**Hot-swap power supply for rack servers**

**Who and why**
- Server builders fit two or more side by side. A technician must change a failed one while the server runs.
- It turns 230 V mains into 12 V.

**Targets**
- 50,000 a year; factory cost at most 140 USD.
- As much 12 V output as a 10 A, 230 V cord allows, at least 1900 W.
- Carries full load for 10 ms, one lost half-cycle of mains.
- Mass at most 1.2 kg.

**Fits into**
- Long CRPS bay: body 265 × 73.5 × 40 mm.
- Backplane socket: card edge with 2 × 25 contacts, pitch 2.54 mm, on a board 1.57 mm thick and 65 mm wide. Its middle lies 8.5 mm above the underside; it projects 11 mm.
- Bay side wall: a catch window 12 mm long and 18 mm high, centred 19.3 mm above the underside. Its front edge is 6.8 mm behind the body's front.
- Bay roof: 0.5 mm above the body. The case must make electrical contact with it.
- Cord: IEC C13 plug, body 20 mm wide, so a C14 inlet.

**Use**
- No tools. The module locks itself in; one thumb releases it with 5 to 20 N.
- It must not come out while the cord is plugged in.
- The grip bears an 80 N pull. When not in use it stays within 12 mm of the front, where cables cross.
- Nothing but the cord reaches more than 40 mm in front.

**Environment**
- Air enters at the card edge at up to 35 °C and leaves at the front, at most 25 K warmer.
- Shipped inside the rack: 40 g shock.
- IEC 62368-1.

**Maker**
- A power-electronics firm with its own press shop. It has no welding and no paint line.

# The design

## What a 10 A cord allows

The cord brings 230 V × 10 A = 2300 W. At an expected 92.6% efficiency, 2130 W comes out: 178 A at 12 V. The other 170 W is heat. I size the air for a 20 K rise: 170 / (1.2 × 1005 × 20) = 7 l/s. For the handle I take 100 N, a quarter above the brief.

x runs from the card edge to the handle, y from the near wall to the far one, z up from the underside.

## Sharing out a small box

| Question | Chosen | Rejected, and why |
|---|---|---|
| Fan position | front, drawing air through | card end: 56 mm of fan would stand between rectifiers and socket, and 178 A would go round it |
| Inlet | standing, flange 22.4 wide, y 42.6 to 65 | lying: a 30.5 flange would end at y 73.1 and leave no room for a release |
| Grip | hinged bail | fixed bail: with 18.6 mm of finger room it stands 21.8 mm out; 12 is allowed |
| Case split | L-shaped cover: roof and long near wall | U-shaped base with a flat lid: screws in a near ledge would reach down to z 37.0, and the live heat sink beside that wall rises to 37.3 |
| 12 V path | copper bars on the board | foil alone: 16 oz in all, half for each pole across 65 mm, is 18 mm², so 9.8 A/mm² |
| Bulk capacitor, 30 mm diameter | lying in a window of the board | lying on the board: only 29.6 mm is free under the roof's film |

## A fan as tall as the case

Inside 0.8 mm sheet, 38.4 mm of height remains. The cost target favours a catalogue 40 mm fan with holes 32 mm apart over an odd size. So the floor is open under the fan, and the cover has windows for its flanges. The fan goes in through the floor and can be changed the same way. The price is a steel shell that isn't closed around the fan.

The fan gives 32 CFM, 15 l/s, in free air, about twice the need. Air enters through 44 openings in the rear grille, passes the output stage, and is turned by the transformer into the heat sink's fins.

## A lock that the plug keeps shut

A steel leaf, 10 × 1 mm, is riveted inside the far wall. Two ramped teeth stand 3 mm proud and drop into the bay's window. A lever with its own pivot and coil spring would do the same with more pieces.

The thumb pushes a cap toward the handle. The front panel's notch stops the leaf after 4.6 mm, when the teeth have moved about 3.5 mm and lie inside the wall. The force is about 10 N. At the first rivet hole, 78 mm from the thumb, the leaf is 7.4 mm wide: 10 × 78 / (7.4 × 1² / 6) = 630 MPa. That calls for hardened steel.

The cap's inner face is at y 64.6 and a 20 mm plug ends at 63.8. The cap can then move 0.8 mm, and needs over 6 to free the teeth.

## Handle and ears

The bail turns through 182° on two rivets, and its bar meets the panel at both ends. Wave washers give friction. The ears are cut from the panel and turned forward, which saves two pieces and any welding. A guard behind the panel bars the windows that they leave.

The near ear hangs on a web 10.4 mm wide, with a 3.2 mm lever: 50 × 3.2 / (10.4 × 0.8² / 6) = 144 MPa if both ears share the pull. A pull at one end of the bar can bring it near 288 MPa, and DX51D has no guaranteed yield strength: before release the web must be widened or a stronger steel chosen.

## 178 A and a live heat sink

Two bars serve each pole, 89 A apiece. The plate is 14 × 2.5 mm, so 2.5 A/mm²; a leg is 7.5 × 2.5 mm, so 4.7 A/mm². They slant 16° toward the card edge, with lanes for output capacitors between them.

Seven power devices lose 4 × 3 + 11 + 8 + 16 = 47 W into one extruded sink. The sink is live, so folded film lines the floor and both sides, and another film lies under the roof.

Seven screws hold the board against shock. The choke and capacitor are also glued.

A short circuit behind the inlet could start a fire, so the live lead meets a fuse before anything else on the board: ceramic, 5 × 20 mm, time-lag, 16 A. The cord's 10 A is 62.5% of that. The fuse lies 4.9 mm from the nearest bare steel, the floor's flange beside the fan. That it breaks a short circuit and bears switching on is to be tested.

## Pieces and how 50,000 a year are made

The base's die gives a stroke every 2 s, about 28 hours a year. Cutting each blank singly and folding over a dozen bends can't match that cost. Pre-galvanised coil needs no paint, and one thickness serves base, cover and grille. The mass limit caps that thickness: the case has about 0.06 m² of sheet, so 1.2 mm would add 0.19 kg and end near 1.27 kg.

| Piece | Material | Process | What it asks of the shape |
|---|---|---|---|
| Base, cover, rear grille | galvanised steel 0.8 | progressive die | inside radius 0.8, reliefs at bends, drawn collars for M3 |
| Fan guard | galvanised steel 0.5 | progressive die | flat, webs 0.9 |
| Latch | stainless 420, 1.0 | progressive die, then hardened | teeth as bent flanges, radius 1.5 |
| EMI springs | phosphor bronze 0.05 | multi-slide | round arch |
| Handle | PA6-GF30 V0 | injection moulding | draft from the middle, slides for the pivots |
| Latch cap | PC-ABS V0 | injection moulding | one slide for the pocket |
| Heat sink | aluminium 6063-T6 | extruded, sawn, drilled, tapped | constant section |
| Bus bars | copper 2.5, tinned | blanked in one stroke | rounded corners |
| Output sinks | copper 1.0, tinned | progressive die | one arch, radius 1 |
| Liners | polycarbonate film 0.25 | steel-rule die; the floor liner folded hot | simple outlines |
| Insulating pads, labels | silicone; PET film | steel-rule die | simple outlines |
| Main board, two cards | FR4 | etched and laminated | routed outline, plated holes |

Bought: fan, inlet, fuse, lamp, screws, rivets, clinch standoffs, washers, earth terminal, solder pins, pin headers, silicone, magnetics, semiconductors and capacitors.

## Order of assembly

1. Clinch the standoffs into the base; screw its panel to far wall and floor.
2. Put guard and fan in from below and screw them on. Rivet on the handle.
3. Fit earth lead, lamp and latch.
4. Screw the power devices to the sink. Solder bars, output sinks, transformer, sink, cards, choke, capacitor and fuse to the board.
5. Slide in the liner, then the board, from the rear. Screw the board down.
6. Solder the mains leads to the inlet and snap it in.
7. Fit the grille. Clip springs and stick film into the cover, and close the case with screws.
8. Push on the latch cap and apply the labels.

## Check against the brief

| Target | Verdict |
|---|---|
| 1900 W or more | 2130 W by design; efficiency to be tested |
| 10 ms at full load | missed at the worst case: 820 µF from 400 to 320 V gives about 10.6 ms, but a capacitor 20% low gives 8.5. Before release the converter must be made to run down to 270 V, with a reworked transformer that may run hotter. Its turns, gap and loss are still to be worked out; converter and transformer are then to be tested at full load. The model still lacks this change and has the transformer as it was before the rework. Ripple can start that capacitor 2300 / (4π × 50 Hz × 656 µF × 400 V) = 14 V lower, at 386 V, which leaves 8.5 × (386² − 270²) / (400² − 320²) = 11.2 ms |
| 1.2 kg | open: 1.08 kg leaves 0.12 kg, but the masses of the mains filter, the 12 V switch and the reworked transformer are still to be worked out |
| Body in the bay | met, 265 × 73.5 × 40; labels add 0.1 on top, within the 0.5 gap |
| Card edge | board met: 1.57 thick, 65 wide, 11 out, its middle 8.5 up; the 2 × 25 contacts, 24 × 2.54 = 61 mm between the outer ones, are not in the model yet |
| Catch window | fits as drawn: teeth end at x 258, the window at 258.2; whether 0.2 mm covers the tolerances of latch, case and bay is to be worked out |
| Contact with the roof | spring arches rise 1.1 mm across a 0.5 gap; contact to be tested |
| Thumb force 5 to 20 N | about 10 N calculated; to be tested |
| Locked while plugged in | met for a 20 mm plug |
| Locks itself in, freed without tools | ramped teeth and a thumb cap do it by design; to be tested |
| Changed while the server runs | not shown: the model has no switch that parts a failed module from the shared 12 V. Before release one must be added; its devices, room and loss are to be worked out, then a swap under load tested |
| C13 cord | met, the inlet is a C14 |
| 80 N pull | not shown: near ear to be strengthened, as above; far side to be worked out and tested, as only 5.6 mm of panel lies between the ear's window and the inlet |
| Grip within 12 mm when not in use | met, 9.3 |
| 40 mm in front | met, 32.3 at the cap |
| Air at most 25 K warmer | 20 K at 7 l/s; flow through the full case to be tested |
| 40 g shock | to be tested |
| IEC 62368-1 | to be tested |
| 140 USD | not costed; pre-galvanised coil, one case thickness and a catalogue fan serve it |

Weak spots that stay open:
- The last 10 mm of foil at the transformer and card edge run at an estimated 13 to 21 A/mm², and rely on the copper beside them for cooling. Their temperature must be worked out before release, and copper added if the board can't bear it.
- The bridge rectifier's junction is estimated at 130 °C with 35 °C air, against a usual limit of 150 °C; to be measured at full load.

One more gap I don't accept, as the converter's switching noise would run back into the mains:
- The mains filter is not drawn. Before release it must go between the fuse and the rectifier. Its choke and capacitors are still to be worked out; their room and clearances, and the noise that is left, are to be tested.

design.py (build123d, millimetres) builds the pieces and their assembly, and ends with product, the parts list, where each made piece names the folder of its shop programs. Its other words: bodies: what moves as one, the first standing still; joins: how the copies of a body hold; joints: a tree, each at 0 in the pose drawn; holds_by: the pair that keeps a setting, or hand, or load; stops: copies that meet at the end of a range; cables: drawn only; order: each copy with the way it comes from, and how far; show: about six seconds of the product at work; part_of: the larger machine; in_place: wound, tied or threaded where it sits; limbs: a latch, tab or flap that bends as part of its piece; yearly: how many are made in a year; spec: the ratings, loads, sizes and flows of such a product; turn: leaves its place by turning; tools: tool points with their payload. Part 1 of 2:

FILE: design.py
"""Hot-swap server power supply, 2130 W, 12 V. x runs from the card edge to the handle, y from the near wall to the far one."""
from math import asin, atan, atan2, cos, degrees, hypot, radians, tan

from build123d import *


# Case
LENGTH, WIDTH, HEIGHT = 265, 73.5, 40  # CRPS
T, R = 0.8, 0.8  # sheet and inside radius
BEND = R + T  # from a sheet's outside to the end of its bend
RELIEF = BEND + T / 2  # how far a relief reaches
PLAY, LAP = 0.1, 0.03  # LAP lies between two flanges of one sheet
PANEL = LENGTH - T  # back of the front panel
SEAM = 196  # the cover's wall ends, the base's begins
TAB_R, SIDE_SCREW = 4.4, (200.4, 27.3)  # the cover's side tab
SIDE_HOLE, SIDE_HOLE_D = (201, 9.5), 2.5
PEG, PEG_D, PEG_HOLE, GAUGE_HOLE = (4, 25), 1.4, 2, (11.5, 36)
LIP, POST = 5, 14  # the base's lip behind the cover's wall, and the post on it
LEDGE = 8  # the far wall's top flange
COVER_SCREWS, COVER_SCREW_Y = (5, 145, 253), 69.1
GRILLE_SCREWS, CORNER_X, CORNER_Z = [(6, 18), (6, 32)], 258.5, (6.2, 32.2)
FEET, FOOT, FOOT_STEP, FOOT_SCREW = (18, 114), (10, 15), (3.2, 5), 11  # the cover's wall is screwed to the floor
SILL_Y, LINTEL_Y = (43.5, 54.5), (43.5, 64)  # the panel's flanges below and above the inlet
M3, HEAD, SINK, COLLAR = 3, 5.5, 0.5, 1  # thread, head, depth of a countersink, height of a collar
GRILLE_Z, GRILLE_Y, GRILLE_FLANGE, GRILLE_RIB = 12, (4, 64.5), 10, 4
VENT, VENT_PITCH, VENTS = (4.4, 4.5), (5.4, 5.4), (11, 4)
LABEL_T = 0.1
LABELS = {"rating": (74.5, 8.5, 69, 54.5), "hazard": (62, 8.5, 11, 25), "badge": (63, 35, 8.5, 12), "heat": (222.5, 46.5, 20.5, 20)}

# Fan: 40 mm frame, holes 32 apart
FAN, FAN_DEPTH, FAN_PITCH, FAN_Y, FAN_Z = 40, 56, 32, 21.1, HEIGHT / 2
FAN_HOLE, FAN_THREAD, FAN_HEAD = 3.5, 4, 5.4
FAN_BORE, FAN_BARREL, FAN_HUB, FAN_FLAT, FAN_JOINT = 37, 42.4, 20, 16.6, 237.5
ROTOR, ROTOR_AT = 18, 13.3  # length, and middle from the stages' joint
WINDOWS = [(207.3, 213.8), (232.5, 243.3), (258.3, LENGTH)]  # for the fan's three flanges
TABS = [(a[1], b[0]) for a, b in zip(WINDOWS, WINDOWS[1:])]
WINDOW_Y, WAIST_Y, TAB_Y = 40.8, 30.8, 10.4
BAFFLE_Y, BAFFLE = (5, 35), 3.5
GUARD_RINGS, GUARD_SPOKES, GUARD_WEB = [(14.9, 18.6), (10.2, 14)], (40, 65, 90, 115, 140), 0.9
GUARD, GUARD_T, EAR_SPOKES = (38.8, 39.6), 0.5, (13, 167)  # the plate that bars the ears' windows
FAN_FACE, HATCH_Y, HATCH_WALL = PANEL - GUARD_T, FAN_Y + FAN / 2 + 0.2, 14  # the fan goes in through the floor
EAR_WINDOW = [(7, 4.8), (15.2, 11.8), (17.1, 11.8)]  # half of the window that an ear is cut from, about the fan's axis
FAN_SCREWS = [(FAN_Y + a * FAN_PITCH / 2, FAN_Z + b * FAN_PITCH / 2) for a in (-1, 1) for b in (-1, 1)]

# Handle
PIVOT_X, PIVOT_Z, EAR, EAR_Y = 269.3, HEIGHT / 2, 7.2, (3.2, 36.2)  # near faces of the ears
NEAR_FOOT, EAR_SLIT = 10.4, 4
FAR_FOOT = 22  # the far ear's foot stiffens the panel
REACH, HANDLE_WALL, HANDLE_R, EYE, BAR_BACK, BAR_FRONT, BAR_ROUND = 17.5, 3.2, 2.5, 6, 3, 5, 1.5
PIVOT_D, PIVOT_HOLE, WAVE = 3, 3.2, 0.5
HANDLE_Y = EAR_Y[0] + T + PLAY / 2
HANDLE_W = EAR_Y[1] - EAR_Y[0] + HANDLE_WALL
GRIP = WAVE + T + HANDLE_WALL + PLAY

# Latch
LATCH_T, LATCH_R, LATCH_Z, LATCH_W, JOG_X, TONGUE_W = 1, 1.5, 19.3, 10, (272.9, 273.5), 14
LATCH_START, LATCH_ROOT, LATCH_RIVETS, JOGGLE_X, JOGGLE = 197, 211.5, (201, 209), (212.3, 215.3), 0.9
LATCH_Y, LATCH_TRAVEL, LATCH_SET = WIDTH - T - JOGGLE - LATCH_T / 2, 4.6, 0.8  # travel at the panel; preset in degrees
TONGUE_Y = 66.4
TOOTH_X, TOOTH_PROUD, TOOTH_LAND, TOOTH_SPAN, REST_D = (248.5, 258), 3, 1.5, 15, 3
RIVET_D, RIVET_HOLE = 2.5, 2.6
CAP_X, CAP, POCKET, POCKET_T = 277.3, (20, 3.6, 17), 10, 1.4
BARB_X, BARB, BARB_RISE = 283, 3.6, 12

# Inlet: IEC 60320 C14, standing
INLET_Y, INLET_Z, INLET_CUT, INLET_FLANGE, INLET_DEPTH, INLET_TAB = 53.8, 22, (20, 27.5), (22.4, 30.5, 3), 16, 5
INLET_PINS = {"live": (-2, 7), "neutral": (-2, -7), "earth": (2, 0)}
LAMP, LAMP_D = (61, 3.5), 4
EARTH, EARTH_D, EARTH_H, LUG_T, LOCK_T = (244, 60), 3.5, 5, 0.8, 0.5

# EMI springs
SPRING_X, SPRING_Y, SPRING_W, SPRING_T, SPRING_R, ARCH_R = 188, (20.8, 53.8), 13.8, 0.05, 0.2, 6
SPRING_SPAN, SPRING_SLOPE, FINGER, SLIT, SLOT, SLOT_PITCH = 8.2, 29, 4.5, 0.3, 1.8, 8.6
SPRING_KNEE, SPRING_HOOKS, SPRING_SET = -0.35, (1.7, 1.15), 6  # top of a leg; rear and front hook; preset in degrees

# Card edge (CRPS: 2 x 25 fingers on a board of 1.57, whose middle lies 8.5 above the underside) and all that lies inside
EDGE_Z, BOARD_T, STANDOFF_D, CLINCH = 8.5, 1.57, 5.35, 0.05  # CLINCH: a hole's size over its standoff's
STANDOFF = round(EDGE_Z - BOARD_T / 2, 1)
TOP = STANDOFF + BOARD_T
BOARD_X, BOARD_Y, WING_X, WING_Y, TONGUE, EDGE_W = 206.5, (3.5, 71), 239, 43, 11, 65
MOUNTS = [(5.5, 8), (5.5, 61), (57, 9.5), (82, 53.5), (201.5, 31), (234, 62), (177.5, 62)]
MOUNT_HOLES = (3.2, 3.2, 3.5, 3.5, 3.5, 3.5, 3.5)  # the first two place the card edge
MAINS, MAINS_D = [(235, 47), (235, 54)], 2
FUSE_AT, FUSE, FUSE_Z, FUSE_WIRE, FUSE_LEADS = (208, 50), (6, 22), 4, 1, [(-13.5, 0), (13.5, 0)]  # first in the live line; FUSE: size over its caps
LINER_T, LINER_X, LINER_Y, LINER_H = 0.25, (30, 194), 3.1, (37.5, 30)  # its near wall passes inside the side screw's tip
ROOF_X, ROOF_Y, ADHESIVE = (45, 205, 254), (2, 65), 0.05  # the film under the cover
SINK_X, SINK_Y, SINK_Z, SINK_H = (80, 204), 17.5, 1.5, 26.5  # SINK_Y: the face that carries the devices; SINK_Z: above the board
SPINE, FIN, FIN_T, FINS, EAVE = 4, 9.5, 1, 8, 7.5
FIN_PITCH = (SINK_H - FIN_T) / (FINS - 1)
SINK_SCREW_Z = SINK_Z + SINK_H / 2 + FIN_PITCH  # between two fins
SWITCH_X, DIODE_X, BOOST_X, RECTIFIER_X = (88.5, 105.5, 122.5, 139.5), 157.5, 174.5, 194.5
DEVICE_X = (*SWITCH_X, DIODE_X, BOOST_X, RECTIFIER_X)
PIN_X, PIN_D, PIN_IN, KNURL = (97, 131, 166, 183.3), 2, 5, 0.09
PAD, PAD_T = (16.6, 22), 0.3
DEVICE_Y = SINK_Y + PAD_T
TO247, GBU = (15.9, 5, 21), (22, 3.5, 19)
SWITCH_LEADS = [(x, 2.4) for x in (5.45, 0, -5.45)]
RECTIFIER_LEADS = [(x, 2.2) for x in (7.62, 2.54, -2.54, -7.62)]
LEAD, LEAD_L, SOLDER = 1.2, 3, 0.3  # SOLDER: a hole's size over its lead's
LEAD_HOLE = LEAD + SOLDER
TRANSFORMER_AT, TRANSFORMER, PLATE = (66.5, 31.5), (34, 35, 28), (9.4, 4.5)  # it stands aside of the fins and turns the air into them
TRANSFORMER_TABS, TRANSFORMER_LEADS = [(-14.5, y) for y in (-11.7, 0, 11.7)], [(14.5, -7), (14.5, 7)]
CHOKE_AT, CHOKE, CHOKE_LEADS = (184.5, 35), (27, 15), [(6, -6), (-6, -6)]
BULK_AT, BULK, BULK_Z, BULK_LEADS = (138, 56.3), (30, 60), 12.2, [(-32.5, 5), (-32.5, -5)]
WELL_X, WELL_W = (107.7, 171), 20  # the bulk capacitor lies in a window of the board, with room for its length and its vent
BANK_AT, BANK_SLANT, LANE = (23.8, 32.3), 16, 10.8  # bus bars and rows of output capacitors take turns, slanting toward the card edge
BARS, BAR, BAR_T, LEG = [(BANK_AT[0], BANK_AT[1] + (k - 1.5) * LANE) for k in range(4)], (26, 14), 2.5, 7.5  # two for ground, two for 12 V
BAR_LEGS = [(s * (BAR[0] - LEG) / 2, 0) for s in (-1, 1)]
HOODS = [(47.1, TRANSFORMER_AT[1] + y) for _, y in TRANSFORMER_TABS[:2]]  # copper sinks on the drains of the output rectifiers
HOOD, HOOD_T, HOOD_FOOT, HOOD_LEG, HOOD_SKIRT = (26, 8, 27), 1, 4.4, 3, (10.5, 2.5, 16.5)  # skirt: length, lower and upper edge
HOOD_LEGS, HOOD_SLOT = [(0, s * HOOD[1] / 2) for s in (-1, 1)], (HOOD_LEG + 0.8, HOOD_T + SOLDER)
CARD_T, CARD_H, HEADER_PITCH, HEADER_Z, HEADER_OUT, HEADER_HOLE = 1.6, 25, 2, 3, 3, 0.8
MANAGEMENT_CARD = (11, 67.5, 45, 22)  # x, y of the header's face, length, pins
PRIMARY_CARD = (134, 36, 34, 16)
BEAD, CARD_BEAD = (30, 4, 6), ((36, 54), (23, 29))  # silicone: its sizes beside the capacitor; x and z behind the management card
FAN_PLUG, LAMP_PLUG = (36, 21), (24, 21)  # on the management card

CUT = Mode.SUBTRACT
UP, DOWN = (Align.CENTER, Align.CENTER, Align.MIN), (Align.CENTER, Align.CENTER, Align.MAX)


def facing(way, *at):
    return Location(Plane(at, z_dir=way))


# Where fasteners bear on the case, each with z pointing out of it
NEAR, FAR, FRONT, BACK, ABOVE, BELOW = (0, -1, 0), (0, 1, 0), (1, 0, 0), (-1, 0, 0), (0, 0, 1), (0, 0, -1)
ON_COVER = [facing(ABOVE, x, COVER_SCREW_Y, HEIGHT) for x in COVER_SCREWS] + [facing(NEAR, SIDE_SCREW[0], 0, SIDE_SCREW[1])]
ON_GRILLE = [facing(FAR, x, WIDTH, z) for x, z in GRILLE_SCREWS]
ON_CORNER = [facing(FAR, CORNER_X, WIDTH, z) for z in CORNER_Z] + [facing(BELOW, CORNER_X, sum(SILL_Y) / 2, 0)]
ON_FEET = [facing(BELOW, x, FOOT_SCREW, 0) for x in FEET]
BASE_COLLARS = ON_COVER + [place * Pos(0, 0, -LAP) for place in ON_CORNER]
ON_FAN = [facing(FRONT, LENGTH, y, z) for y, z in FAN_SCREWS]
ON_LATCH = [facing(FAR, x, WIDTH, LATCH_Z) for x in LATCH_RIVETS]
LATCH_REST = facing(NEAR, sum(TOOTH_X) / 2, WIDTH, LATCH_Z)


def around(middle, size):
    return middle - size / 2, middle + size / 2


def block(x, y, z, mode=Mode.ADD):
    """A box between two values on each axis."""
    with Locations((x[0], y[0], z[0])):
        Box(x[1] - x[0], y[1] - y[0], z[1] - z[0], align=Align.MIN, mode=mode)


def fold(plane, span, *points, t=T, r=R):
    """Bent sheet whose middle runs through the points, from span[0] to span[1] along the plane's normal."""
    with BuildSketch(plane.offset(span[0])) as section:
        with BuildLine():
            FilletPolyline(*points, radius=r + t / 2)
        trace(line_width=t)
    extrude(section.sketch, amount=span[1] - span[0], dir=plane.z_dir)


def countersink(places, head):
    with Locations(*places):
        Cone(head / 2 - SINK, head / 2, SINK, align=DOWN, mode=CUT)
        Cylinder(head / 2 - SINK, T, align=DOWN, mode=CUT)


def collar(places):
    """Drawn collars, tapped M3, in the sheet under the one that the screws bear on."""
    with Locations(*[place * Pos(0, 0, -T) for place in places]):
        Cylinder((M3 + T) / 2, T + COLLAR, align=DOWN)
        Cylinder(M3 / 2, T + COLLAR, align=DOWN, mode=CUT)


def guard_slots(spokes):
    """Two rings of slots about the fan's axis."""
    for inner, outer in GUARD_RINGS:
        Circle(outer)
        Circle(inner, mode=CUT)
    for angle in spokes:
        Rectangle(FAN, GUARD_WEB, rotation=angle, mode=CUT)


def make_base():
    mid, end, hatch = T / 2, PANEL - PLAY, WINDOWS[0][0]
    with BuildPart() as base:
        # floor, far wall and its ledge; near wall with the tabs over the fan
        fold(Plane.YZ, (0, end), (RELIEF + T, mid), (WIDTH - mid, mid), (WIDTH - mid, HEIGHT - T - mid), (WIDTH - LEDGE, HEIGHT - T - mid))
        fold(Plane.YZ, (SEAM + PLAY, hatch - T), (RELIEF + T, mid), (mid, mid), (mid, HEIGHT - RELIEF))
        block((SEAM + PLAY, hatch - T), (0, T), (RELIEF, HEIGHT - T))
        block((hatch - T, hatch), (0, T), (RELIEF, HEIGHT - RELIEF))
        block((hatch, LENGTH - RELIEF), (0, T), (0, HEIGHT - RELIEF))
        for tab in TABS:
            fold(Plane.YZ, tab, (mid, HEIGHT - RELIEF), (mid, HEIGHT - mid), (TAB_Y, HEIGHT - mid))
        # the floor is open under the fan, and turned up beside it
        block((hatch - T, end), (T, HATCH_Y + RELIEF), (0, T), CUT)
        fold(Plane.YZ, (hatch, end), (HATCH_Y + RELIEF, mid), (HATCH_Y + mid, mid), (HATCH_Y + mid, HATCH_WALL))
        with BuildSketch(Plane.XZ):  # seat of the cover's tab
            with Locations((SIDE_SCREW[0] - TAB_R, SIDE_SCREW[1])):
                SlotCenterToCenter(2 * TAB_R, 2 * TAB_R + 0.6)
            with Locations(SIDE_HOLE):
                Circle(SIDE_HOLE_D / 2)
        extrude(amount=-T, mode=CUT)
        # lip behind the cover's wall; its post carries the side screw's collar
        lip_end, flag = SEAM + PLAY - T, 2 * TAB_R + 0.6 - 2 * T
        fold(Plane.YZ, (0, lip_end), (RELIEF + T, mid), (T + mid, mid), (T + mid, LIP))
        block((lip_end - POST, lip_end), (T, 2 * T), (LIP, SIDE_SCREW[1] + T + flag / 2))
        for x in FEET:
            block(around(x, FOOT[0] + T), (0, FOOT_STEP[1] + T), (0, LIP), CUT)
        with BuildSketch(Plane.XZ.offset(-T)):
            with Locations((SIDE_SCREW[0] - TAB_R, SIDE_SCREW[1] + T)):
                SlotCenterToCenter(2 * TAB_R, flag)
        extrude(amount=-T)
        # front panel, bent from the near wall and screwed to the far one above and below the latch
        notch, inside, under_ledge = around(LATCH_Z, TOOTH_SPAN + 1), WIDTH - T - mid - LAP, HEIGHT - T - BEND - PLAY
        fold(Plane.XY, (0, HEIGHT), (LENGTH - RELIEF, mid), (LENGTH - mid, mid), (LENGTH - mid, WIDTH - T - RELIEF))
        for span in ((RELIEF, notch[0]), (notch[1], under_ledge)):
            fold(Plane.XY, span, (LENGTH - mid, WIDTH - T - RELIEF), (LENGTH - mid, inside), (CORNER_X - 4, inside))
        # its flanges: one is screwed to the floor, the other lies under the cover
        block((PANEL, LENGTH), (WINDOW_Y - T - 2 * PLAY, WIDTH), (HEIGHT - T, HEIGHT), CUT)
        for (a, b), edge, z, root in ((SILL_Y, 0, T + LAP + mid, T + RELIEF), (LINTEL_Y, HEIGHT, HEIGHT - T - mid, HEIGHT - T - RELIEF)):
            block((PANEL, LENGTH), (a - T, b + T), sorted((edge, root)), CUT)
            fold(Plane.ZX, (a, b), (root, LENGTH - mid), (z, LENGTH - mid), (z, CORNER_X - 4))
        block((PANEL, LENGTH), (LATCH_Y - LATCH_T / 2 - LATCH_TRAVEL, WIDTH), notch, CUT)
        with BuildSketch(Plane.YZ.offset(PANEL)):
            with Locations((FAN_Y, FAN_Z)):
                guard_slots(GUARD_SPOKES)
                wedge = FAN * tan(radians(GUARD_SPOKES[0]))
                for angle in (0, 180):
                    Polygon((0, 0), (FAN, -wedge), (FAN, wedge), rotation=angle, align=None, mode=CUT)
                    Polygon(*[(y, -z) for y, z in EAR_WINDOW], *EAR_WINDOW[::-1], rotation=angle, align=None)
            with Locations((INLET_Y, INLET_Z)):
                RectangleRounded(*INLET_CUT, 1)
            with Locations(LAMP):
                Circle(LAMP_D / 2)
        extrude(amount=T, mode=CUT)
        # handle ears, cut out of the panel and turned forward
        block((LENGTH - EAR_SLIT, LENGTH), (0, EAR_Y[0] + 2 * T), around(PIVOT_Z, NEAR_FOOT + 2 * T), CUT)
        roots = [(LENGTH - EAR_SLIT, mid), (LENGTH - mid, mid)], [(LENGTH - mid, EAR_Y[1] + T + RELIEF)]
        heel, tip = LENGTH + R + PLAY, PIVOT_X + EAR / 2
        for y, foot, root in zip(EAR_Y, (NEAR_FOOT, FAR_FOOT), roots):
            fold(Plane.XY, around(PIVOT_Z, foot), *root, (LENGTH - mid, y + mid), (heel, y + mid))
            with BuildSketch(Plane.XZ.offset(-y)) as ear:
                with Locations((0, PIVOT_Z)):
                    Polygon((heel, -foot / 2), (tip, -EAR / 2), (tip, EAR / 2), (heel, foot / 2), align=None)
                fillet(ear.vertices().group_by(Axis.X)[-1], 3)
                with Locations((PIVOT_X, PIVOT_Z)):
                    Circle(PIVOT_HOLE / 2, mode=CUT)
            extrude(amount=-T)
        # slots for the latch's teeth, and between them the dimple that the leaf is sprung against
        for side in (-1, 1):
            block((TOOTH_X[0] - 0.5, TOOTH_X[1] + 0.5), (WIDTH - T, WIDTH), around(LATCH_Z + side * (TOOTH_SPAN - LATCH_T) / 2, LATCH_T + 1), CUT)
        for lift, mode in ((T, Mode.ADD), (0, CUT)):
            with Locations(LATCH_REST * Pos(0, 0, lift)):
                Cone(REST_D / 2 + JOGGLE, REST_D / 2, JOGGLE, align=UP, mode=mode)
        with Locations(*MOUNTS, EARTH):
            Cylinder((STANDOFF_D + CLINCH) / 2, T, align=UP, mode=CUT)
        countersink(ON_GRILLE + ON_CORNER + ON_FEET, HEAD)
        countersink(ON_FAN, FAN_HEAD)
        countersink(ON_LATCH, RIVET_HOLE + 2 * SINK)
        collar(BASE_COLLARS)
    return base.part


def make_cover():
    mid, top, edge = T / 2, (HEIGHT - T, HEIGHT), WINDOWS[0][0]
    with BuildPart() as cover:
        fold(Plane.YZ, (0, SEAM - PLAY), (mid, 0), (mid, HEIGHT - mid), (WIDTH, HEIGHT - mid))
        with BuildSketch(Plane.XY.offset(top[0])) as front:
            (_, a), (b, c), (d, _) = WINDOWS
            Polygon((SEAM - PLAY, WIDTH), (SEAM - PLAY, RELIEF), (SEAM + T, RELIEF), (SEAM + T, 0), (edge, 0), (edge, WINDOW_Y), (a, WINDOW_Y),
                    (a, WAIST_Y), (b, WAIST_Y), (b, WINDOW_Y), (c, WINDOW_Y), (c, WAIST_Y), (d, WAIST_Y), (d, WINDOW_Y),
                    (LENGTH, WINDOW_Y), (LENGTH, WIDTH), align=None)
            fillet(front.vertices().filter_by_position(Axis.X, SEAM + 1, LENGTH), T / 2)
        extrude(amount=T)
        with BuildSketch(Plane.XZ):  # side tab
            with Locations((SIDE_SCREW[0] - TAB_R, SIDE_SCREW[1])):
                SlotCenterToCenter(2 * TAB_R, 2 * TAB_R)
        extrude(amount=-T)
        for x in FEET:  # they step up onto the floor
            block(around(x, FOOT[0] + 2 * T), (0, T), (0, RELIEF), CUT)
            fold(Plane.YZ, around(x, FOOT[0]), (mid, RELIEF), (mid, mid), (FOOT_STEP[0], mid), (FOOT_STEP[1], T + mid), (FOOT[1], T + mid))
        collar(ON_FEET)
        # baffle, turned down behind the fan
        block((edge - RELIEF, edge), (BAFFLE_Y[0] - T, BAFFLE_Y[1] + T), top, CUT)
        fold(Plane.ZX, BAFFLE_Y, (HEIGHT - mid, edge - RELIEF), (HEIGHT - mid, edge - mid), (HEIGHT - BAFFLE, edge - mid))
        with Locations(*[(SPRING_X, y, HEIGHT) for y in SPRING_Y]):
            with GridLocations(SLOT_PITCH, SPRING_W - FINGER, 2, 2):
                Box(SLOT, FINGER + 0.4, T, align=DOWN, mode=CUT)
        with Locations(*[facing(NEAR, x, 0, z) for x, z in (PEG, GAUGE_HOLE)]):
            Cylinder(PEG_HOLE / 2, T, align=DOWN, mode=CUT)
        countersink(ON_COVER, HEAD)
    return cover.part

def make_rear_grille():
    mid, low, high = T / 2, GRILLE_Z, HEIGHT - T
    with BuildPart() as grille:
        fold(Plane.XY, (low + RELIEF, high - RELIEF), (GRILLE_FLANGE, T + mid), (mid, T + mid), (mid, WIDTH - T - mid), (GRILLE_FLANGE, WIDTH - T - mid))
        fold(Plane.ZX, GRILLE_Y, (low + mid, GRILLE_RIB), (low + mid, mid), (high - mid, mid), (high - mid, GRILLE_RIB))
        with BuildSketch(Plane.YZ):
            with Locations((sum(GRILLE_Y) / 2, (low + high) / 2)):
                with GridLocations(*VENT_PITCH, *VENTS):
                    RectangleRounded(*VENT, T)
        extrude(amount=T, mode=CUT)
        with Locations(facing(NEAR, PEG[0], T, PEG[1])):  # half-sheared peg
            Cylinder(PEG_D / 2, T / 2, align=UP)
        with Locations(facing(NEAR, PEG[0], 2 * T, PEG[1])):
            Cylinder(PEG_D / 2, T / 2, align=UP, mode=CUT)
        collar(ON_GRILLE)
    return grille.part

def make_fan_guard():
    """Lies flat. The fan's screws clamp it behind the panel, whose slots it continues all round."""
    with BuildPart() as guard:
        with BuildSketch():
            RectangleRounded(*GUARD, 2)
            with BuildSketch(mode=CUT):
                guard_slots(GUARD_SPOKES + EAR_SPOKES)
            with GridLocations(FAN_PITCH, FAN_PITCH, 2, 2):
                Circle(FAN_THREAD / 2 + PLAY, mode=CUT)
        extrude(amount=GUARD_T)
    return guard.part


def make_latch():
    (a, b), t, mid, wide = TOOTH_X, LATCH_T, LATCH_T / 2, around(LATCH_Z, TOOTH_SPAN)
    riveted, toe = LATCH_Y + JOGGLE, WIDTH - PLAY
    with BuildPart() as latch:
        fold(Plane.XY, around(LATCH_Z, LATCH_W), (LATCH_START, riveted), (JOGGLE_X[0], riveted), (JOGGLE_X[1], LATCH_Y),
             (JOG_X[0], LATCH_Y), (JOG_X[1], TONGUE_Y), (CAP_X, TONGUE_Y), t=t, r=LATCH_R)
        with BuildSketch(Plane.XZ.offset(-TONGUE_Y)) as tongue:
            with Locations((0, LATCH_Z)):
                half = [(JOG_X[1] + 2 * t, LATCH_W / 2), (CAP_X - 0.5, TONGUE_W / 2), (CAP_X + POCKET - PLAY, TONGUE_W / 2)]
                Polygon(*[(x, -z) for x, z in half], *half[::-1], align=None)
            fillet(tongue.vertices().group_by(Axis.X)[-1], 1)
        extrude(amount=mid, both=True)
        # two teeth, whose ramps face the card edge and start inside the wall
        fold(Plane.YZ, TOOTH_X, (toe, wide[0] + mid), (LATCH_Y, wide[0] + mid), (LATCH_Y, wide[1] - mid), (toe, wide[1] - mid), t=t, r=LATCH_R)
        with BuildSketch(Plane.XY.offset(wide[0]), Plane.XY.offset(wide[1] - t)):
            Polygon((a, toe), (b, toe), (b, WIDTH + TOOTH_PROUD), (b - TOOTH_LAND, WIDTH + TOOTH_PROUD), align=None)
        extrude(amount=t)
        with Locations((BARB_X, TONGUE_Y, LATCH_Z)):
            Box(BARB, t, BARB, mode=CUT)
        with Locations(Location((BARB_X + BARB / 2, TONGUE_Y, LATCH_Z), (0, 0, BARB_RISE))):  # lanced barb for the cap
            Box(BARB, t, BARB, align=(Align.MAX, Align.CENTER, Align.CENTER))
        with Locations(*ON_LATCH):
            Cylinder(RIVET_HOLE / 2, T + t, align=DOWN, mode=CUT)
    return latch.part


def make_latch_cap():
    """Lies flat: the mouth of its pocket at x = 0, the window toward +z."""
    length, thick, width = CAP
    with BuildPart() as cap:
        with BuildSketch() as outline:
            Rectangle(length, width, align=(Align.MIN, Align.CENTER))
            fillet(outline.vertices().group_by(Axis.X)[-1], 1.5)
        extrude(amount=thick / 2, both=True, taper=1.5)
        fillet(cap.faces().filter_by(Plane.XY).edges().filter_by_position(Axis.X, 1, length), 0.7)
        with BuildSketch(Plane.YZ):
            Rectangle(TONGUE_W + 0.3, POCKET_T)
        extrude(amount=POCKET, taper=0.5, mode=CUT)
        with Locations((BARB_X - CAP_X + 0.3, 0, 0)):
            Box(BARB + 1, BARB + 1, thick, align=UP, mode=CUT)
        with BuildSketch(Plane.XY.offset(-thick / 2)):  # cored from behind, which leaves ribs for the thumb
            with Locations(((POCKET + length) / 2, 0)):
                with GridLocations(4.4, 0, 2, 1):
                    RectangleRounded(3.2, width - 3.4, 0.6)
        extrude(amount=thick / 2 - PLAY, taper=1.5, mode=CUT)
    return cap.part


def make_handle():
    """Lies flat: it turns about x, and its bar is toward +y."""
    with BuildPart() as handle:
        with BuildSketch() as bail:
            with Locations((0, -EYE)):
                Rectangle(HANDLE_W, REACH + EYE, align=Align.MIN)
            with Locations((HANDLE_WALL, -EYE)):
                Rectangle(HANDLE_W - 2 * HANDLE_WALL, REACH + EYE - HANDLE_WALL, align=Align.MIN, mode=CUT)
            corners = bail.vertices().group_by(Axis.Y)
            fillet(corners[2], HANDLE_R)
            fillet(corners[1], 1.5)
        extrude(amount=BAR_FRONT + 1)
        draft(handle.faces().filter_by(Plane.XY, reverse=True), Plane.XY, 0.6)
        mirror(about=Plane.XY)
        with BuildSketch(Plane.YZ) as side:  # the arms narrow from the bar to the eyes
            Polygon((0, -EYE / 2), (REACH + PLAY, -BAR_BACK), (REACH + PLAY, BAR_FRONT), (REACH - 2 * HANDLE_WALL, BAR_FRONT), (0, EYE / 2), align=None)
            back, front = side.vertices().group_by(Axis.X)[-1].sort_by(Axis.Y)
            fillet(back, BAR_ROUND)
            fillet(front, BAR_ROUND / 2)
            Circle(EYE / 2)
        extrude(amount=HANDLE_W, mode=Mode.INTERSECT)
        with Locations(Rot(0, 90, 0)):
            Cylinder(PIVOT_HOLE / 2, HANDLE_W, align=UP, mode=CUT)
    return handle.part


def make_emi_spring():
    """Its origin lies on the cover. The outer fingers hook through it, the middle one stands on it."""
    leg, under, slope = SPRING_SPAN / 2, -T - SPRING_T / 2, radians(SPRING_SLOPE)
    apex = SPRING_KNEE + leg * tan(slope)
    toe = (apex - SPRING_T / 2 / cos(slope)) / tan(slope)
    rear, front = ([(s * leg, SPRING_KNEE), (s * leg, under), (s * (leg - hook), under)] for s, hook in zip((-1, 1), SPRING_HOOKS))
    middle = around(0, SPRING_W - 2 * FINGER)
    with BuildPart() as spring:
        with BuildSketch(Plane.XZ):
            with BuildLine():
                FilletPolyline(*rear[::-1], (0, apex), *front, radius=[SPRING_R, SPRING_R, ARCH_R, SPRING_R, SPRING_R])
            trace(line_width=SPRING_T)
        extrude(amount=SPRING_W / 2, both=True)
        block((-leg, leg), middle, (-2, SPRING_KNEE), CUT)
        with PolarLocations(toe, 2):
            with Locations(Rot(0, SPRING_SLOPE, 0)):
                Box(2, middle[1] - middle[0], 2, align=(Align.MIN, Align.CENTER, Align.CENTER), mode=CUT)
        for y in (middle[0], middle[1] - SLIT):
            block((-leg, -0.6), (y, y + SLIT), (0, 3), CUT)
    return spring.part


def make_label(name):
    with BuildPart() as label:
        with BuildSketch():
            RectangleRounded(*LABELS[name][2:], 0.8, align=Align.MIN)
        extrude(amount=LABEL_T)
    return label.part


def make_liner():
    mid, near, far = T + LINER_T / 2, LINER_Y + LINER_T / 2, WIDTH - T - LINER_T / 2
    with BuildPart() as liner:
        fold(Plane.YZ, LINER_X, (near, LINER_H[0]), (near, mid), (far, mid), (far, LINER_H[1]), t=LINER_T, r=1)
        fold(Plane.YZ, (LINER_X[1], BOARD_X), (near, LINER_H[0]), (near, mid), (WIDTH - 3, mid), t=LINER_T, r=1)
        block((BOARD_X, WING_X), (WING_Y, WIDTH - 3), (T, T + LINER_T))
        block(around(FEET[1], FOOT[0] + 2), (0, FOOT[1] + 1), (0, LIP + 1), CUT)
        with Locations(*MOUNTS[2:]):
            Cylinder(STANDOFF_D / 2 + PLAY, 2 * T, align=UP, mode=CUT)
    return liner.part


def make_cover_liner():
    """Lies over all that is live, and under the springs' hooks and slots."""
    (rear, fan, front), (near, far) = ROOF_X, ROOF_Y
    with BuildPart() as liner:
        with BuildSketch() as outline:
            Polygon((rear, near), (fan, near), (fan, WING_Y), (front, WING_Y), (front, far), (rear, far), align=None)
            fillet(outline.vertices(), 1)
        extrude(amount=LINER_T)
    return liner.part


def make_heat_sink():
    """An extruded comb with an eave over the devices; it is live. z = 0 is the board's top, y = 0 the face that carries them."""
    with BuildPart() as sink:
        with BuildSketch(Plane.YZ.offset(SINK_X[0])) as comb:
            with Locations((0, SINK_Z + SINK_H)):
                Rectangle(SPINE, SINK_H, align=Align.MAX)
                Rectangle(EAVE, FIN_T, align=(Align.MIN, Align.MAX))
            with Locations((-SPINE - FIN / 2, SINK_Z + SINK_H / 2)):
                with GridLocations(0, FIN_PITCH, 1, FINS):
                    Rectangle(FIN, FIN_T)
            fillet(comb.vertices(), 0.4)
        extrude(amount=SINK_X[1] - SINK_X[0])
        with Locations(*[facing(FAR, x, 0, SINK_SCREW_Z) for x in DEVICE_X]):
            Cylinder(M3 / 2, SPINE + 1, align=DOWN, mode=CUT)
        with Locations(*[(x, -SPINE / 2, SINK_Z) for x in PIN_X]):
            Cylinder(PIN_D / 2, PIN_IN + 1, align=UP, mode=CUT)
    return sink.part


def make_insulating_pad():
    with BuildPart() as pad:
        with BuildSketch():
            with Locations((0, -4.4)):
                RectangleRounded(*PAD, 0.8)
            Circle(M3 / 2 + PLAY, mode=CUT)
        extrude(amount=PAD_T)
    return pad.part


def make_bus_bar():
    with BuildPart() as bar:
        with BuildSketch(Plane.XZ) as plate:
            Rectangle(*BAR, align=(Align.CENTER, Align.MIN))
            with Locations(*BAR_LEGS):
                Rectangle(LEG, LEAD_L, align=(Align.CENTER, Align.MAX))
            fillet(plate.vertices(), 1)
        extrude(amount=BAR_T / 2, both=True)
    return bar.part


def make_output_sink():
    """An arch along the air's way. It stands on two legs, and reaches back over the rectifiers and the bus bars."""
    (length, wide, high), front = HOOD, HOOD_FOOT / 2
    short, low, eaves = HOOD_SKIRT
    with BuildPart() as sink:
        fold(Plane.YZ, (front - length, front), (-wide / 2, eaves), (-wide / 2, high), (wide / 2, high), (wide / 2, eaves), t=HOOD_T, r=HOOD_T)
        for _, y in HOOD_LEGS:
            for x, z in (((front - short, front), (low, eaves)), ((-front, front), (0, low)), (around(0, HOOD_LEG), (-LEAD_L, 0))):
                block(x, around(y, HOOD_T), z)
    return sink.part


def shifted(at, points):
    return [(at[0] + x, at[1] + y) for x, y in points]


def header_leads(pins):
    return [((k - (pins - 1) / 2) * HEADER_PITCH, -HEADER_OUT) for k in range(pins)]


def header_at(card):
    return card[0] + card[2] / 2, card[1]


def make_main_board():
    (near, far), (a, b) = BOARD_Y, around(WIDTH / 2, EDGE_W)
    leads = [p for x in (*SWITCH_X, BOOST_X) for p in shifted((x, DEVICE_Y), SWITCH_LEADS)] + shifted((DIODE_X, DEVICE_Y), SWITCH_LEADS[::2])
    leads += shifted((RECTIFIER_X, DEVICE_Y), RECTIFIER_LEADS) + shifted(TRANSFORMER_AT, TRANSFORMER_LEADS)
    leads += shifted(CHOKE_AT, CHOKE_LEADS) + shifted(BULK_AT, BULK_LEADS) + shifted(FUSE_AT, FUSE_LEADS)
    pins = [p for card in (MANAGEMENT_CARD, PRIMARY_CARD) for p in shifted(header_at(card), header_leads(card[3]))]
    holes = [(leads, LEAD_HOLE), (MAINS, MAINS_D), (pins, HEADER_HOLE),
             ([(x, SINK_Y - SPINE / 2) for x in PIN_X], PIN_D + SOLDER), *[([at], d) for at, d in zip(MOUNTS, MOUNT_HOLES)]]
    with BuildPart() as board:
        with BuildSketch() as outline:
            Polygon((-TONGUE, a), (0, a), (1.5, near), (BOARD_X, near), (BOARD_X, WING_Y), (WING_X, WING_Y), (WING_X, far), (0, far), (0, b), (-TONGUE, b), align=None)
            with Locations((sum(WELL_X) / 2, BULK_AT[1])):
                Rectangle(WELL_X[1] - WELL_X[0], WELL_W, mode=CUT)
            fillet(outline.vertices(), 0.8)
            for places, d in holes:
                with Locations(*places):
                    Circle(d / 2, mode=CUT)
            with Locations(*[Location(at, BANK_SLANT) * Pos(leg) for at in BARS for leg in BAR_LEGS]):
                SlotCenterToCenter(LEG, BAR_T + SOLDER, mode=CUT)
            with Locations(*[p for at in HOODS for p in shifted(at, HOOD_LEGS)]):
                SlotOverall(*HOOD_SLOT, mode=CUT)
            with Locations(*shifted(TRANSFORMER_AT, TRANSFORMER_TABS)):
                SlotOverall(PLATE[0] + SOLDER, PLATE[1] + SOLDER, rotation=90, mode=CUT)
        extrude(amount=BOARD_T)
    return board.part


def make_card(x, y, length, pins):
    with BuildPart() as card:
        with BuildSketch():
            RectangleRounded(length, CARD_H, 1, align=Align.MIN)
            with Locations(*[(length / 2 + u, HEADER_Z) for u, _ in header_leads(pins)]):
                Circle(HEADER_HOLE / 2, mode=CUT)
        extrude(amount=CARD_T)
    return card.part


def make_management_card():
    return make_card(*MANAGEMENT_CARD)


def make_primary_card():
    return make_card(*PRIMARY_CARD)


# Bought parts
def make_fan_frame():
    """Two stages bolted together; its origin is the middle of the outlet, and it reaches toward -x."""
    half, joint = FAN / 2, FAN_JOINT - FAN_FACE
    (_, a), (b, c), (d, _) = WINDOWS
    with BuildPart() as frame:
        for start, end in ((FAN_FACE - FAN_DEPTH, a - T), (b + T, c - T), (d + T, FAN_FACE)):
            with BuildSketch(Plane.YZ.offset(start - FAN_FACE)):
                RectangleRounded(FAN, FAN, (FAN - FAN_PITCH) / 2)
            extrude(amount=end - start)
        with BuildSketch(Plane.YZ):
            Circle(FAN_BARREL / 2)
            Rectangle(FAN_FLAT, FAN)
            Rectangle(FAN, FAN, mode=Mode.INTERSECT)
        extrude(amount=-FAN_DEPTH)
        chamfer(frame.faces().sort_by(Axis.X)[-1].outer_wire().edges(), 0.4)
        with Locations(Rot(0, -90, 0)):
            Cylinder(FAN_BORE / 2, FAN_DEPTH, align=UP, mode=CUT)
            with GridLocations(FAN_PITCH, FAN_PITCH, 2, 2):
                Cylinder(FAN_HOLE / 2, FAN_DEPTH, align=UP, mode=CUT)
        with BuildSketch(Plane.YZ.offset(joint)):  # motors' seat and its struts
            Circle(FAN_HUB / 2)
            for angle in (45, 135):
                Rectangle(FAN_BORE + 1, 1.2, rotation=angle)
        extrude(amount=4, both=True)
        block(around(joint, 0.3), (-half, half), (half - 0.3, half), CUT)  # the stages' seam and clips
        with Locations((joint - 0.8, 15, half), (joint - 1, 8, half), (joint + 1, -9, half)):
            Box(1, 3, 1, align=DOWN, mode=CUT)
    return frame.part


def make_fan_rotor(blades, lean):
    with BuildPart() as rotor:
        with PolarLocations(FAN_BORE / 3, blades):
            Box(FAN_BORE / 2, 0.9, ROTOR, rotation=(lean, 0, 0))
        Cylinder(FAN_BORE / 2 - 0.5, ROTOR, mode=Mode.INTERSECT)
        Cylinder(FAN_HUB / 2, ROTOR)
    return rotor.part


def make_inlet():
    """Its flange stands on x = 0, the plug comes from +x."""
    (w, h), (*flange, thick) = INLET_CUT, INLET_FLANGE
    floor = thick - 16.5
    with BuildPart() as inlet:
        with BuildSketch(Plane.YZ):
            RectangleRounded(*flange, 1.5)
        extrude(amount=thick)
        with BuildSketch(Plane.YZ):
            RectangleRounded(w - 0.2, h - 0.2, 2)
        extrude(amount=-INLET_DEPTH)
        with BuildSketch(Plane.YZ.offset(thick)) as recess:
            Rectangle(16.4, 24.4)
            chamfer(recess.vertices().group_by(Axis.X)[-1], 5)
        extrude(amount=-16.5, mode=CUT)
        for name, (y, z) in INLET_PINS.items():
            block((floor, floor + (15.5 if name == "earth" else 12.5)), around(y, 4), around(z, 2))
            block((-INLET_DEPTH - INLET_TAB, -INLET_DEPTH), around(y, 4), around(z, 0.8))  # solder tag
        for side in (-1, 1):  # snaps
            with BuildSketch(Plane.XZ):
                Polygon((-T, side * (h / 2 - 0.5)), (-T, side * (h / 2 + 0.6)), (-T - 6, side * (h / 2 - 0.5)), align=None)
            extrude(amount=4, both=True)
    return inlet.part


def make_lamp():
    r = LAMP_D / 2
    with BuildPart() as lamp:
        with BuildSketch(Plane.XZ):
            Polygon((0, -8), (r - 0.05, -8), (r - 0.05, -3), (r + 0.3, -T), (r - 0.05, -T), (r - 0.05, 0), (r + 0.5, 0), (r + 0.5, 0.6), (0, 0.6), align=None)
        revolve(axis=Axis.Z)
        with Locations((0, 0, 0.3)):
            Sphere(1.5)
    return lamp.part


def make_flat_screw(d, head, length):
    """Countersunk, with an undercut head; its origin is the middle of the head's top."""
    with BuildPart() as screw:
        Cone(head / 2 - 0.7, head / 2, 0.7, align=DOWN)
        Cylinder(d / 2, length, align=DOWN)
        for angle in (0, 90):
            with BuildSketch(Plane.XZ.rotated((0, 0, angle))):
                Polygon((-1.4, 0), (-0.4, -1.4), (0.4, -1.4), (1.4, 0), align=None)
            extrude(amount=0.3, both=True, mode=CUT)
    return screw.part


def make_pan_screw(d, length):
    head, high = {M3: (5.6, 2.4), EARTH_D: (7, 2.6)}[d]  # ISO 7045
    with BuildPart() as screw:
        Cylinder(head / 2, high, align=UP)
        fillet(screw.edges().sort_by(Axis.Z)[-1], high / 2)
        Cylinder(d / 2, length, align=DOWN)
        with Locations((0, 0, high)):
            for angle in (0, 90):
                Box(d, 0.6, 1.4, rotation=(0, 0, angle), align=DOWN, mode=CUT)
    return screw.part


def make_flush_rivet():
    with BuildPart() as rivet:
        Cone(RIVET_HOLE / 2, RIVET_HOLE / 2 + SINK, SINK, align=DOWN)
        Cylinder(RIVET_D / 2, T + LATCH_T, align=DOWN)
        with Locations((0, 0, -T - LATCH_T)):
            Cylinder(RIVET_HOLE / 2 + SINK, SINK, align=DOWN)
    return rivet.part


def make_pivot_rivet():
    """Semi-tubular: its tip is rolled over to a set height, so that the shank doesn't swell and the wave washer keeps its spring."""
    r, head, roll, bore = PIVOT_D / 2, 2.75, 2.4, 1.05
    with BuildPart() as rivet:
        with BuildSketch(Plane.XZ):
            with BuildLine():
                Polyline((head, 0.2), (head, 0), (r, 0), (r, -GRIP), (roll, -GRIP))
                RadiusArc((roll, -GRIP), (bore, -GRIP), 0.7)
                Polyline((bore, -GRIP), (bore, 0.6 - GRIP), (0, 1 - GRIP), (0, 0.9))
                RadiusArc((0, 0.9), (head, 0.2), 5.8)
            make_face()
        revolve(axis=Axis.Z)
    return rivet.part


def make_washer(outer, bore, thick):
    with BuildPart() as washer:
        Cylinder(outer / 2, thick, align=UP)
        Cylinder(bore / 2, thick, align=UP, mode=CUT)
    return washer.part


def make_sink_pin():
    """Its collar stands on the board."""
    with BuildPart() as pin:
        Cylinder((PIN_D + KNURL) / 2, SINK_Z + PIN_IN, align=UP)
        Cylinder(PIN_D / 2 + 0.6, SINK_Z, align=UP)
        Cylinder(PIN_D / 2, LEAD_L, align=DOWN)
    return pin.part

def make_standoff(d, height):
    with BuildPart() as standoff:
        Cylinder(STANDOFF_D / 2, height, align=UP)
        Cylinder((STANDOFF_D + CLINCH + KNURL) / 2, T, align=UP)
        Cylinder(d / 2, height, align=UP, mode=CUT)
    return standoff.part


def make_earth_lug():
    with BuildPart() as lug:
        Cylinder(3.3, LUG_T, align=UP)
        block((-1.5, 1.5), (-6, 0), (0, LUG_T))
        Cylinder(EARTH_D / 2 + PLAY, LUG_T, align=UP, mode=CUT)
        with Locations(facing(NEAR, 0, -5, 1.7)):
            Cylinder(1.7, 6, align=UP)
    return lug.part


def make_capacitor_bead():
    length, wide, high = BEAD
    with BuildPart() as bead:
        with BuildSketch(Plane.YZ):
            with Locations((WELL_W / 2, 0)):
                Rectangle(wide, high, align=Align.MIN)
            with Locations((0, BULK_Z)):
                Circle(BULK[0] / 2, mode=CUT)
        extrude(amount=length / 2, both=True)
    return bead.part


def make_card_bead():
    with BuildPart() as bead:
        block(CARD_BEAD[0], (MANAGEMENT_CARD[1] + CARD_T, WIDTH - T - LINER_T), CARD_BEAD[1])
        fillet(bead.edges().filter_by(Axis.Y), 2)
    return bead.part


def leads(places, height):
    """Round leads from a part's body down through the board, whose top is z = 0."""
    with Locations(*[(x, y, -LEAD_L) for x, y in places]):
        Cylinder(LEAD / 2, LEAD_L + height, align=UP)

def make_device(size, places):
    """A power package that stands with its back on y = 0."""
    width, thick, height = size
    top = SINK_SCREW_Z + 6.1
    with BuildPart() as device:
        block(around(0, width), (0, thick), (top - height, top))
        with Locations(facing(FAR, 0, 0, SINK_SCREW_Z)):
            Cylinder(1.7, thick, align=UP, mode=CUT)
        leads(places, top - height)
    return device.part


def make_transformer():
    length, width, height = TRANSFORMER
    with BuildPart() as transformer:
        Box(length - 10, width, height, align=UP)
        block(around(0, length), around(0, width - 7), (4, height - 4), CUT)
        with Locations((0, 0, 4)):
            Cylinder(width / 2 - 4.5, height - 8, align=UP)  # windings
        block((-length / 2, 0), around(0, width), (0, 2))  # bobbin's feet
        block((0, length / 2), around(0, width / 2), (0, 2))
        with BuildSketch(Plane.XY.offset(-LEAD_L)):  # stacks of secondary plates: two ends and the centre tap
            with Locations(*TRANSFORMER_TABS):
                SlotOverall(*PLATE, rotation=90)
        extrude(amount=LEAD_L + 8)
        leads(TRANSFORMER_LEADS, 6)
    return transformer.part


def make_choke():
    d, wide = CHOKE
    with BuildPart() as choke:
        with BuildSketch(Plane.XZ):
            with Locations((0, d / 2 + 0.5)):
                Circle(d / 2)
                Circle(d / 6, mode=CUT)
        extrude(amount=wide / 2, both=True)
        fillet(choke.edges().filter_by(GeomType.CIRCLE), 3)
        Box(d / 2, wide, 1.5, align=UP)
        leads(CHOKE_LEADS, 4)
    return choke.part


def make_bulk_capacitor():
    d, length = BULK
    with BuildPart() as capacitor:
        with Locations(facing(FRONT, 0, 0, BULK_Z)):
            Cylinder(d / 2, length)
        fillet(capacitor.edges().filter_by(GeomType.CIRCLE), 1)
        for x, y in BULK_LEADS:
            block((x - 1, -length / 2), around(y, 2.4), around(BULK_Z, 0.8))
        leads(BULK_LEADS, BULK_Z)
    return capacitor.part


def make_fuse():
    """A tube along x with a cap on each end; its wires are bent down through the board."""
    (d, length), (rear, front) = FUSE, [x for x, _ in FUSE_LEADS]
    with BuildPart() as fuse:
        with Locations(facing(FRONT, 0, 0, FUSE_Z)):
            Cylinder(d / 2 - 0.4, length)
        with Locations(*[facing(FRONT, s * (length - 6) / 2, 0, FUSE_Z) for s in (-1, 1)]):
            Cylinder(d / 2, 6)
        fold(Plane.XZ, around(0, FUSE_WIRE), (rear, -LEAD_L), (rear, FUSE_Z), (front, FUSE_Z), (front, -LEAD_L), t=FUSE_WIRE, r=FUSE_WIRE)
    return fuse.part


def make_header(pins):
    """A right-angle header: its body lies on a card's face, y = 0, and its pins go down through the main board."""
    with BuildPart() as header:
        block(around(0, pins * HEADER_PITCH), (-1.5, 0), around(HEADER_Z, 2))
        for x, y in header_leads(pins):
            block(around(x, 0.5), (y, CARD_T + 1), around(HEADER_Z, 0.5))
            block(around(x, 0.5), around(y, 0.5), (-LEAD_L, HEADER_Z + 0.25))
    return header.part


def on_card(card):
    return Location((card[0], card[1] + CARD_T, TOP), (90, 0, 0))


if __name__ == "__main__":
    case_screw, fan_screw, flush_rivet = make_flat_screw(M3, HEAD, 3), make_flat_screw(FAN_THREAD, FAN_HEAD, 6), make_flush_rivet()
    board_screw, device_screw, standoff = make_pan_screw(M3, 5), make_pan_screw(M3, 10), make_standoff(M3, STANDOFF)
    pivot_rivet, wave_washer, sink_pin, bead = make_pivot_rivet(), make_washer(7, PIVOT_HOLE, WAVE), make_sink_pin(), make_capacitor_bead()
    switch, pad, spring, bus_bar, output_sink = make_device(TO247, SWITCH_LEADS), make_insulating_pad(), make_emi_spring(), make_bus_bar(), make_output_sink()
    screw_z = TOP + SINK_SCREW_Z
    assembly = Compound(children=[
        Location() * make_base(),  # Base-1
        Location() * make_cover(),  # Cover-1
        Location() * make_rear_grille(),  # Rear grille-1
        *[place * case_screw for place in ON_COVER + ON_GRILLE + ON_CORNER + ON_FEET],  # Case screw
        *[Location((SPRING_X, y, HEIGHT)) * spring for y in SPRING_Y],  # EMI spring
        Location((*LABELS["rating"][:2], HEIGHT)) * make_label("rating"),  # Rating label-1
        Location((*LABELS["hazard"][:2], HEIGHT)) * make_label("hazard"),  # Hazard label-1
        Location((*LABELS["badge"][:2], HEIGHT)) * make_label("badge"),  # Badge label-1
        Location((*LABELS["heat"][:2], HEIGHT)) * make_label("heat"),  # Heat label-1
        Location(Plane((PIVOT_X, HANDLE_Y, PIVOT_Z), FAR, FRONT)) * make_handle(),  # Handle-1
        *[facing(NEAR, PIVOT_X, y - WAVE - PLAY / 2, PIVOT_Z) * pivot_rivet for y in EAR_Y],  # Pivot rivet
        *[facing(NEAR, PIVOT_X, y, PIVOT_Z) * wave_washer for y in EAR_Y],  # Wave washer
        Location() * make_latch(),  # Latch-1
        Location((CAP_X, TONGUE_Y, LATCH_Z), (90, 0, 0)) * make_latch_cap(),  # Latch cap-1
        *[place * flush_rivet for place in ON_LATCH],  # Latch rivet
        Plane.YZ.location * Pos(FAN_Y, FAN_Z, FAN_FACE) * make_fan_guard(),  # Fan guard-1
        Location((FAN_FACE, FAN_Y, FAN_Z)) * make_fan_frame(),  # Fan frame-1
        facing(FRONT, FAN_JOINT - ROTOR_AT, FAN_Y, FAN_Z) * make_fan_rotor(5, 35),  # Inlet rotor-1
        facing(FRONT, FAN_JOINT + ROTOR_AT, FAN_Y, FAN_Z) * make_fan_rotor(7, -35),  # Outlet rotor-1
        *[place * fan_screw for place in ON_FAN],  # Fan screw
        Location((LENGTH, INLET_Y, INLET_Z)) * make_inlet(),  # Mains inlet-1
        facing(FRONT, LENGTH, *LAMP) * make_lamp(),  # Status lamp-1
        *[Location((x, y, 0)) * standoff for x, y in MOUNTS],  # Standoff
        Location((*EARTH, 0)) * make_standoff(EARTH_D, EARTH_H),  # Earth standoff-1
        Location((*EARTH, EARTH_H)) * make_earth_lug(),  # Earth lug-1
        Location((*EARTH, EARTH_H + LUG_T)) * make_washer(7, EARTH_D + 0.2, LOCK_T),  # Toothed washer-1
        Location((*EARTH, EARTH_H + LUG_T + LOCK_T)) * make_pan_screw(EARTH_D, 6),  # Earth screw-1
        Location() * make_liner(),  # Liner-1
        Location((0, 0, HEIGHT - T - ADHESIVE - LINER_T)) * make_cover_liner(),  # Cover liner-1
        Location((0, 0, STANDOFF)) * make_main_board(),  # Main board-1
        *[Location((x, y, TOP)) * board_screw for x, y in MOUNTS],  # Board screw
        Location((0, SINK_Y, TOP)) * make_heat_sink(),  # Heat sink-1
        *[Location((x, SINK_Y - SPINE / 2, TOP)) * sink_pin for x in PIN_X],  # Sink pin
        *[Location((x, DEVICE_Y, screw_z), (90, 0, 0)) * pad for x in DEVICE_X],  # Insulating pad
        *[Location((x, DEVICE_Y, TOP)) * switch for x in SWITCH_X],  # Power MOSFET
        Location((BOOST_X, DEVICE_Y, TOP)) * switch,  # Boost MOSFET-1
        Location((DIODE_X, DEVICE_Y, TOP)) * make_device(TO247, SWITCH_LEADS[::2]),  # Boost diode-1
        Location((RECTIFIER_X, DEVICE_Y, TOP)) * make_device(GBU, RECTIFIER_LEADS),  # Rectifier-1
        *[facing(FAR, x, DEVICE_Y + TO247[1], screw_z) * device_screw for x in DEVICE_X[:-1]],  # Device screw
        facing(FAR, RECTIFIER_X, DEVICE_Y + GBU[1], screw_z) * make_pan_screw(M3, 8),  # Rectifier screw-1
        Location((*TRANSFORMER_AT, TOP)) * make_transformer(),  # Transformer-1
        Location((*CHOKE_AT, TOP)) * make_choke(),  # PFC choke-1
        Location((*BULK_AT, TOP)) * make_bulk_capacitor(),  # Bulk capacitor-1
        Location((*FUSE_AT, TOP)) * make_fuse(),  # Mains fuse-1
        *[Location((*BULK_AT, TOP), angle) * bead for angle in (0, 180)],  # Capacitor bead
        *[Location((x, y, TOP), BANK_SLANT) * bus_bar for x, y in BARS],  # Bus bar
        *[Location((x, y, TOP)) * output_sink for x, y in HOODS],  # Output sink
        on_card(MANAGEMENT_CARD) * make_management_card(),  # Management card-1
        Location() * make_card_bead(),  # Card bead-1
        on_card(PRIMARY_CARD) * make_primary_card(),  # Primary card-1
        Location((*header_at(MANAGEMENT_CARD), TOP)) * make_header(MANAGEMENT_CARD[3]),  # Card header-1
        Location((*header_at(PRIMARY_CARD), TOP)) * make_header(PRIMARY_CARD[3]),  # Primary header-1
    ])


def made(folder, material, finish, **more):
    return {"folder": folder, "material": material, "finish": finish, **more}


def bought(name, material, finish, **more):
    return {"bought": name, "material": material, "finish": finish, **more}


def thread(male, start, end, d=M3, pitch=0.5):
    return [{"male": male, "d": d, "pitch": pitch, "from": [0, 0, start], "to": [0, 0, end]}]


def copies(name, *numbers):
    return [f"{name}-{n}" for n in numbers]


def lean(side, r):
    """Degrees past upright at which the bar's round edge meets the panel."""
    return round(degrees(asin((PIVOT_X - LENGTH - r) / hypot(REACH - r, side - r)) - atan2(side - r, REACH - r)), 1)


def plug(at):
    return (on_card(MANAGEMENT_CARD) * Pos(*at, CARD_T + 2)).position


def inlet_tab(name):
    return LENGTH - INLET_DEPTH - INLET_TAB, INLET_Y + INLET_PINS[name][0], INLET_Z + INLET_PINS[name][1]


def cable(d, finish, *stations):
    return {"d": d, "finish": finish, "through": [["case", list(at), list(way)] for at, way in stations]}


STEEL, FAN_NAME = "galvanised steel DX51D", "counter-rotating fan 40 x 56 12 V 18 W 32 CFM 1100 Pa"
SWING = [-lean(BAR_BACK, BAR_ROUND), 180 + lean(BAR_FRONT, BAR_ROUND / 2)]
PRESSED = round(degrees(atan(LATCH_TRAVEL / (LENGTH - LATCH_ROOT))), 1)
COPPER = [*copies("Bus bar", 1, 2, 3, 4), *copies("Output sink", 1, 2)]
SOLDERED = [*copies("Sink pin", 1, 2, 3, 4), *copies("Power MOSFET", 1, 2, 3, 4), "Boost MOSFET-1", "Boost diode-1", "Rectifier-1", "Transformer-1",
            "PFC choke-1", "Bulk capacitor-1", "Mains fuse-1", *COPPER, "Card header-1", "Primary header-1"]
STANDOFFS, BEADS = [*copies("Standoff", 1, 2, 3, 4, 5, 6, 7), "Earth standoff-1"], copies("Capacitor bead", 1, 2)
STICKERS = ["Rating label-1", "Hazard label-1", "Badge label-1", "Heat label-1"]

product = {
    "name": "Hot-swap server power supply, 2130 W",
    "yearly": 50000,
    "part_of": "rack server",
    "pieces": {
        "Base": made("base", STEEL, "zinc steel"),
        "Cover": made("cover", STEEL, "zinc steel"),
        "Rear grille": made("rear_grille", STEEL, "zinc steel"),
        "Fan guard": made("fan_guard", STEEL, "zinc steel"),
        "EMI spring": made("emi_spring", "phosphor bronze", "copper", flexible=True),
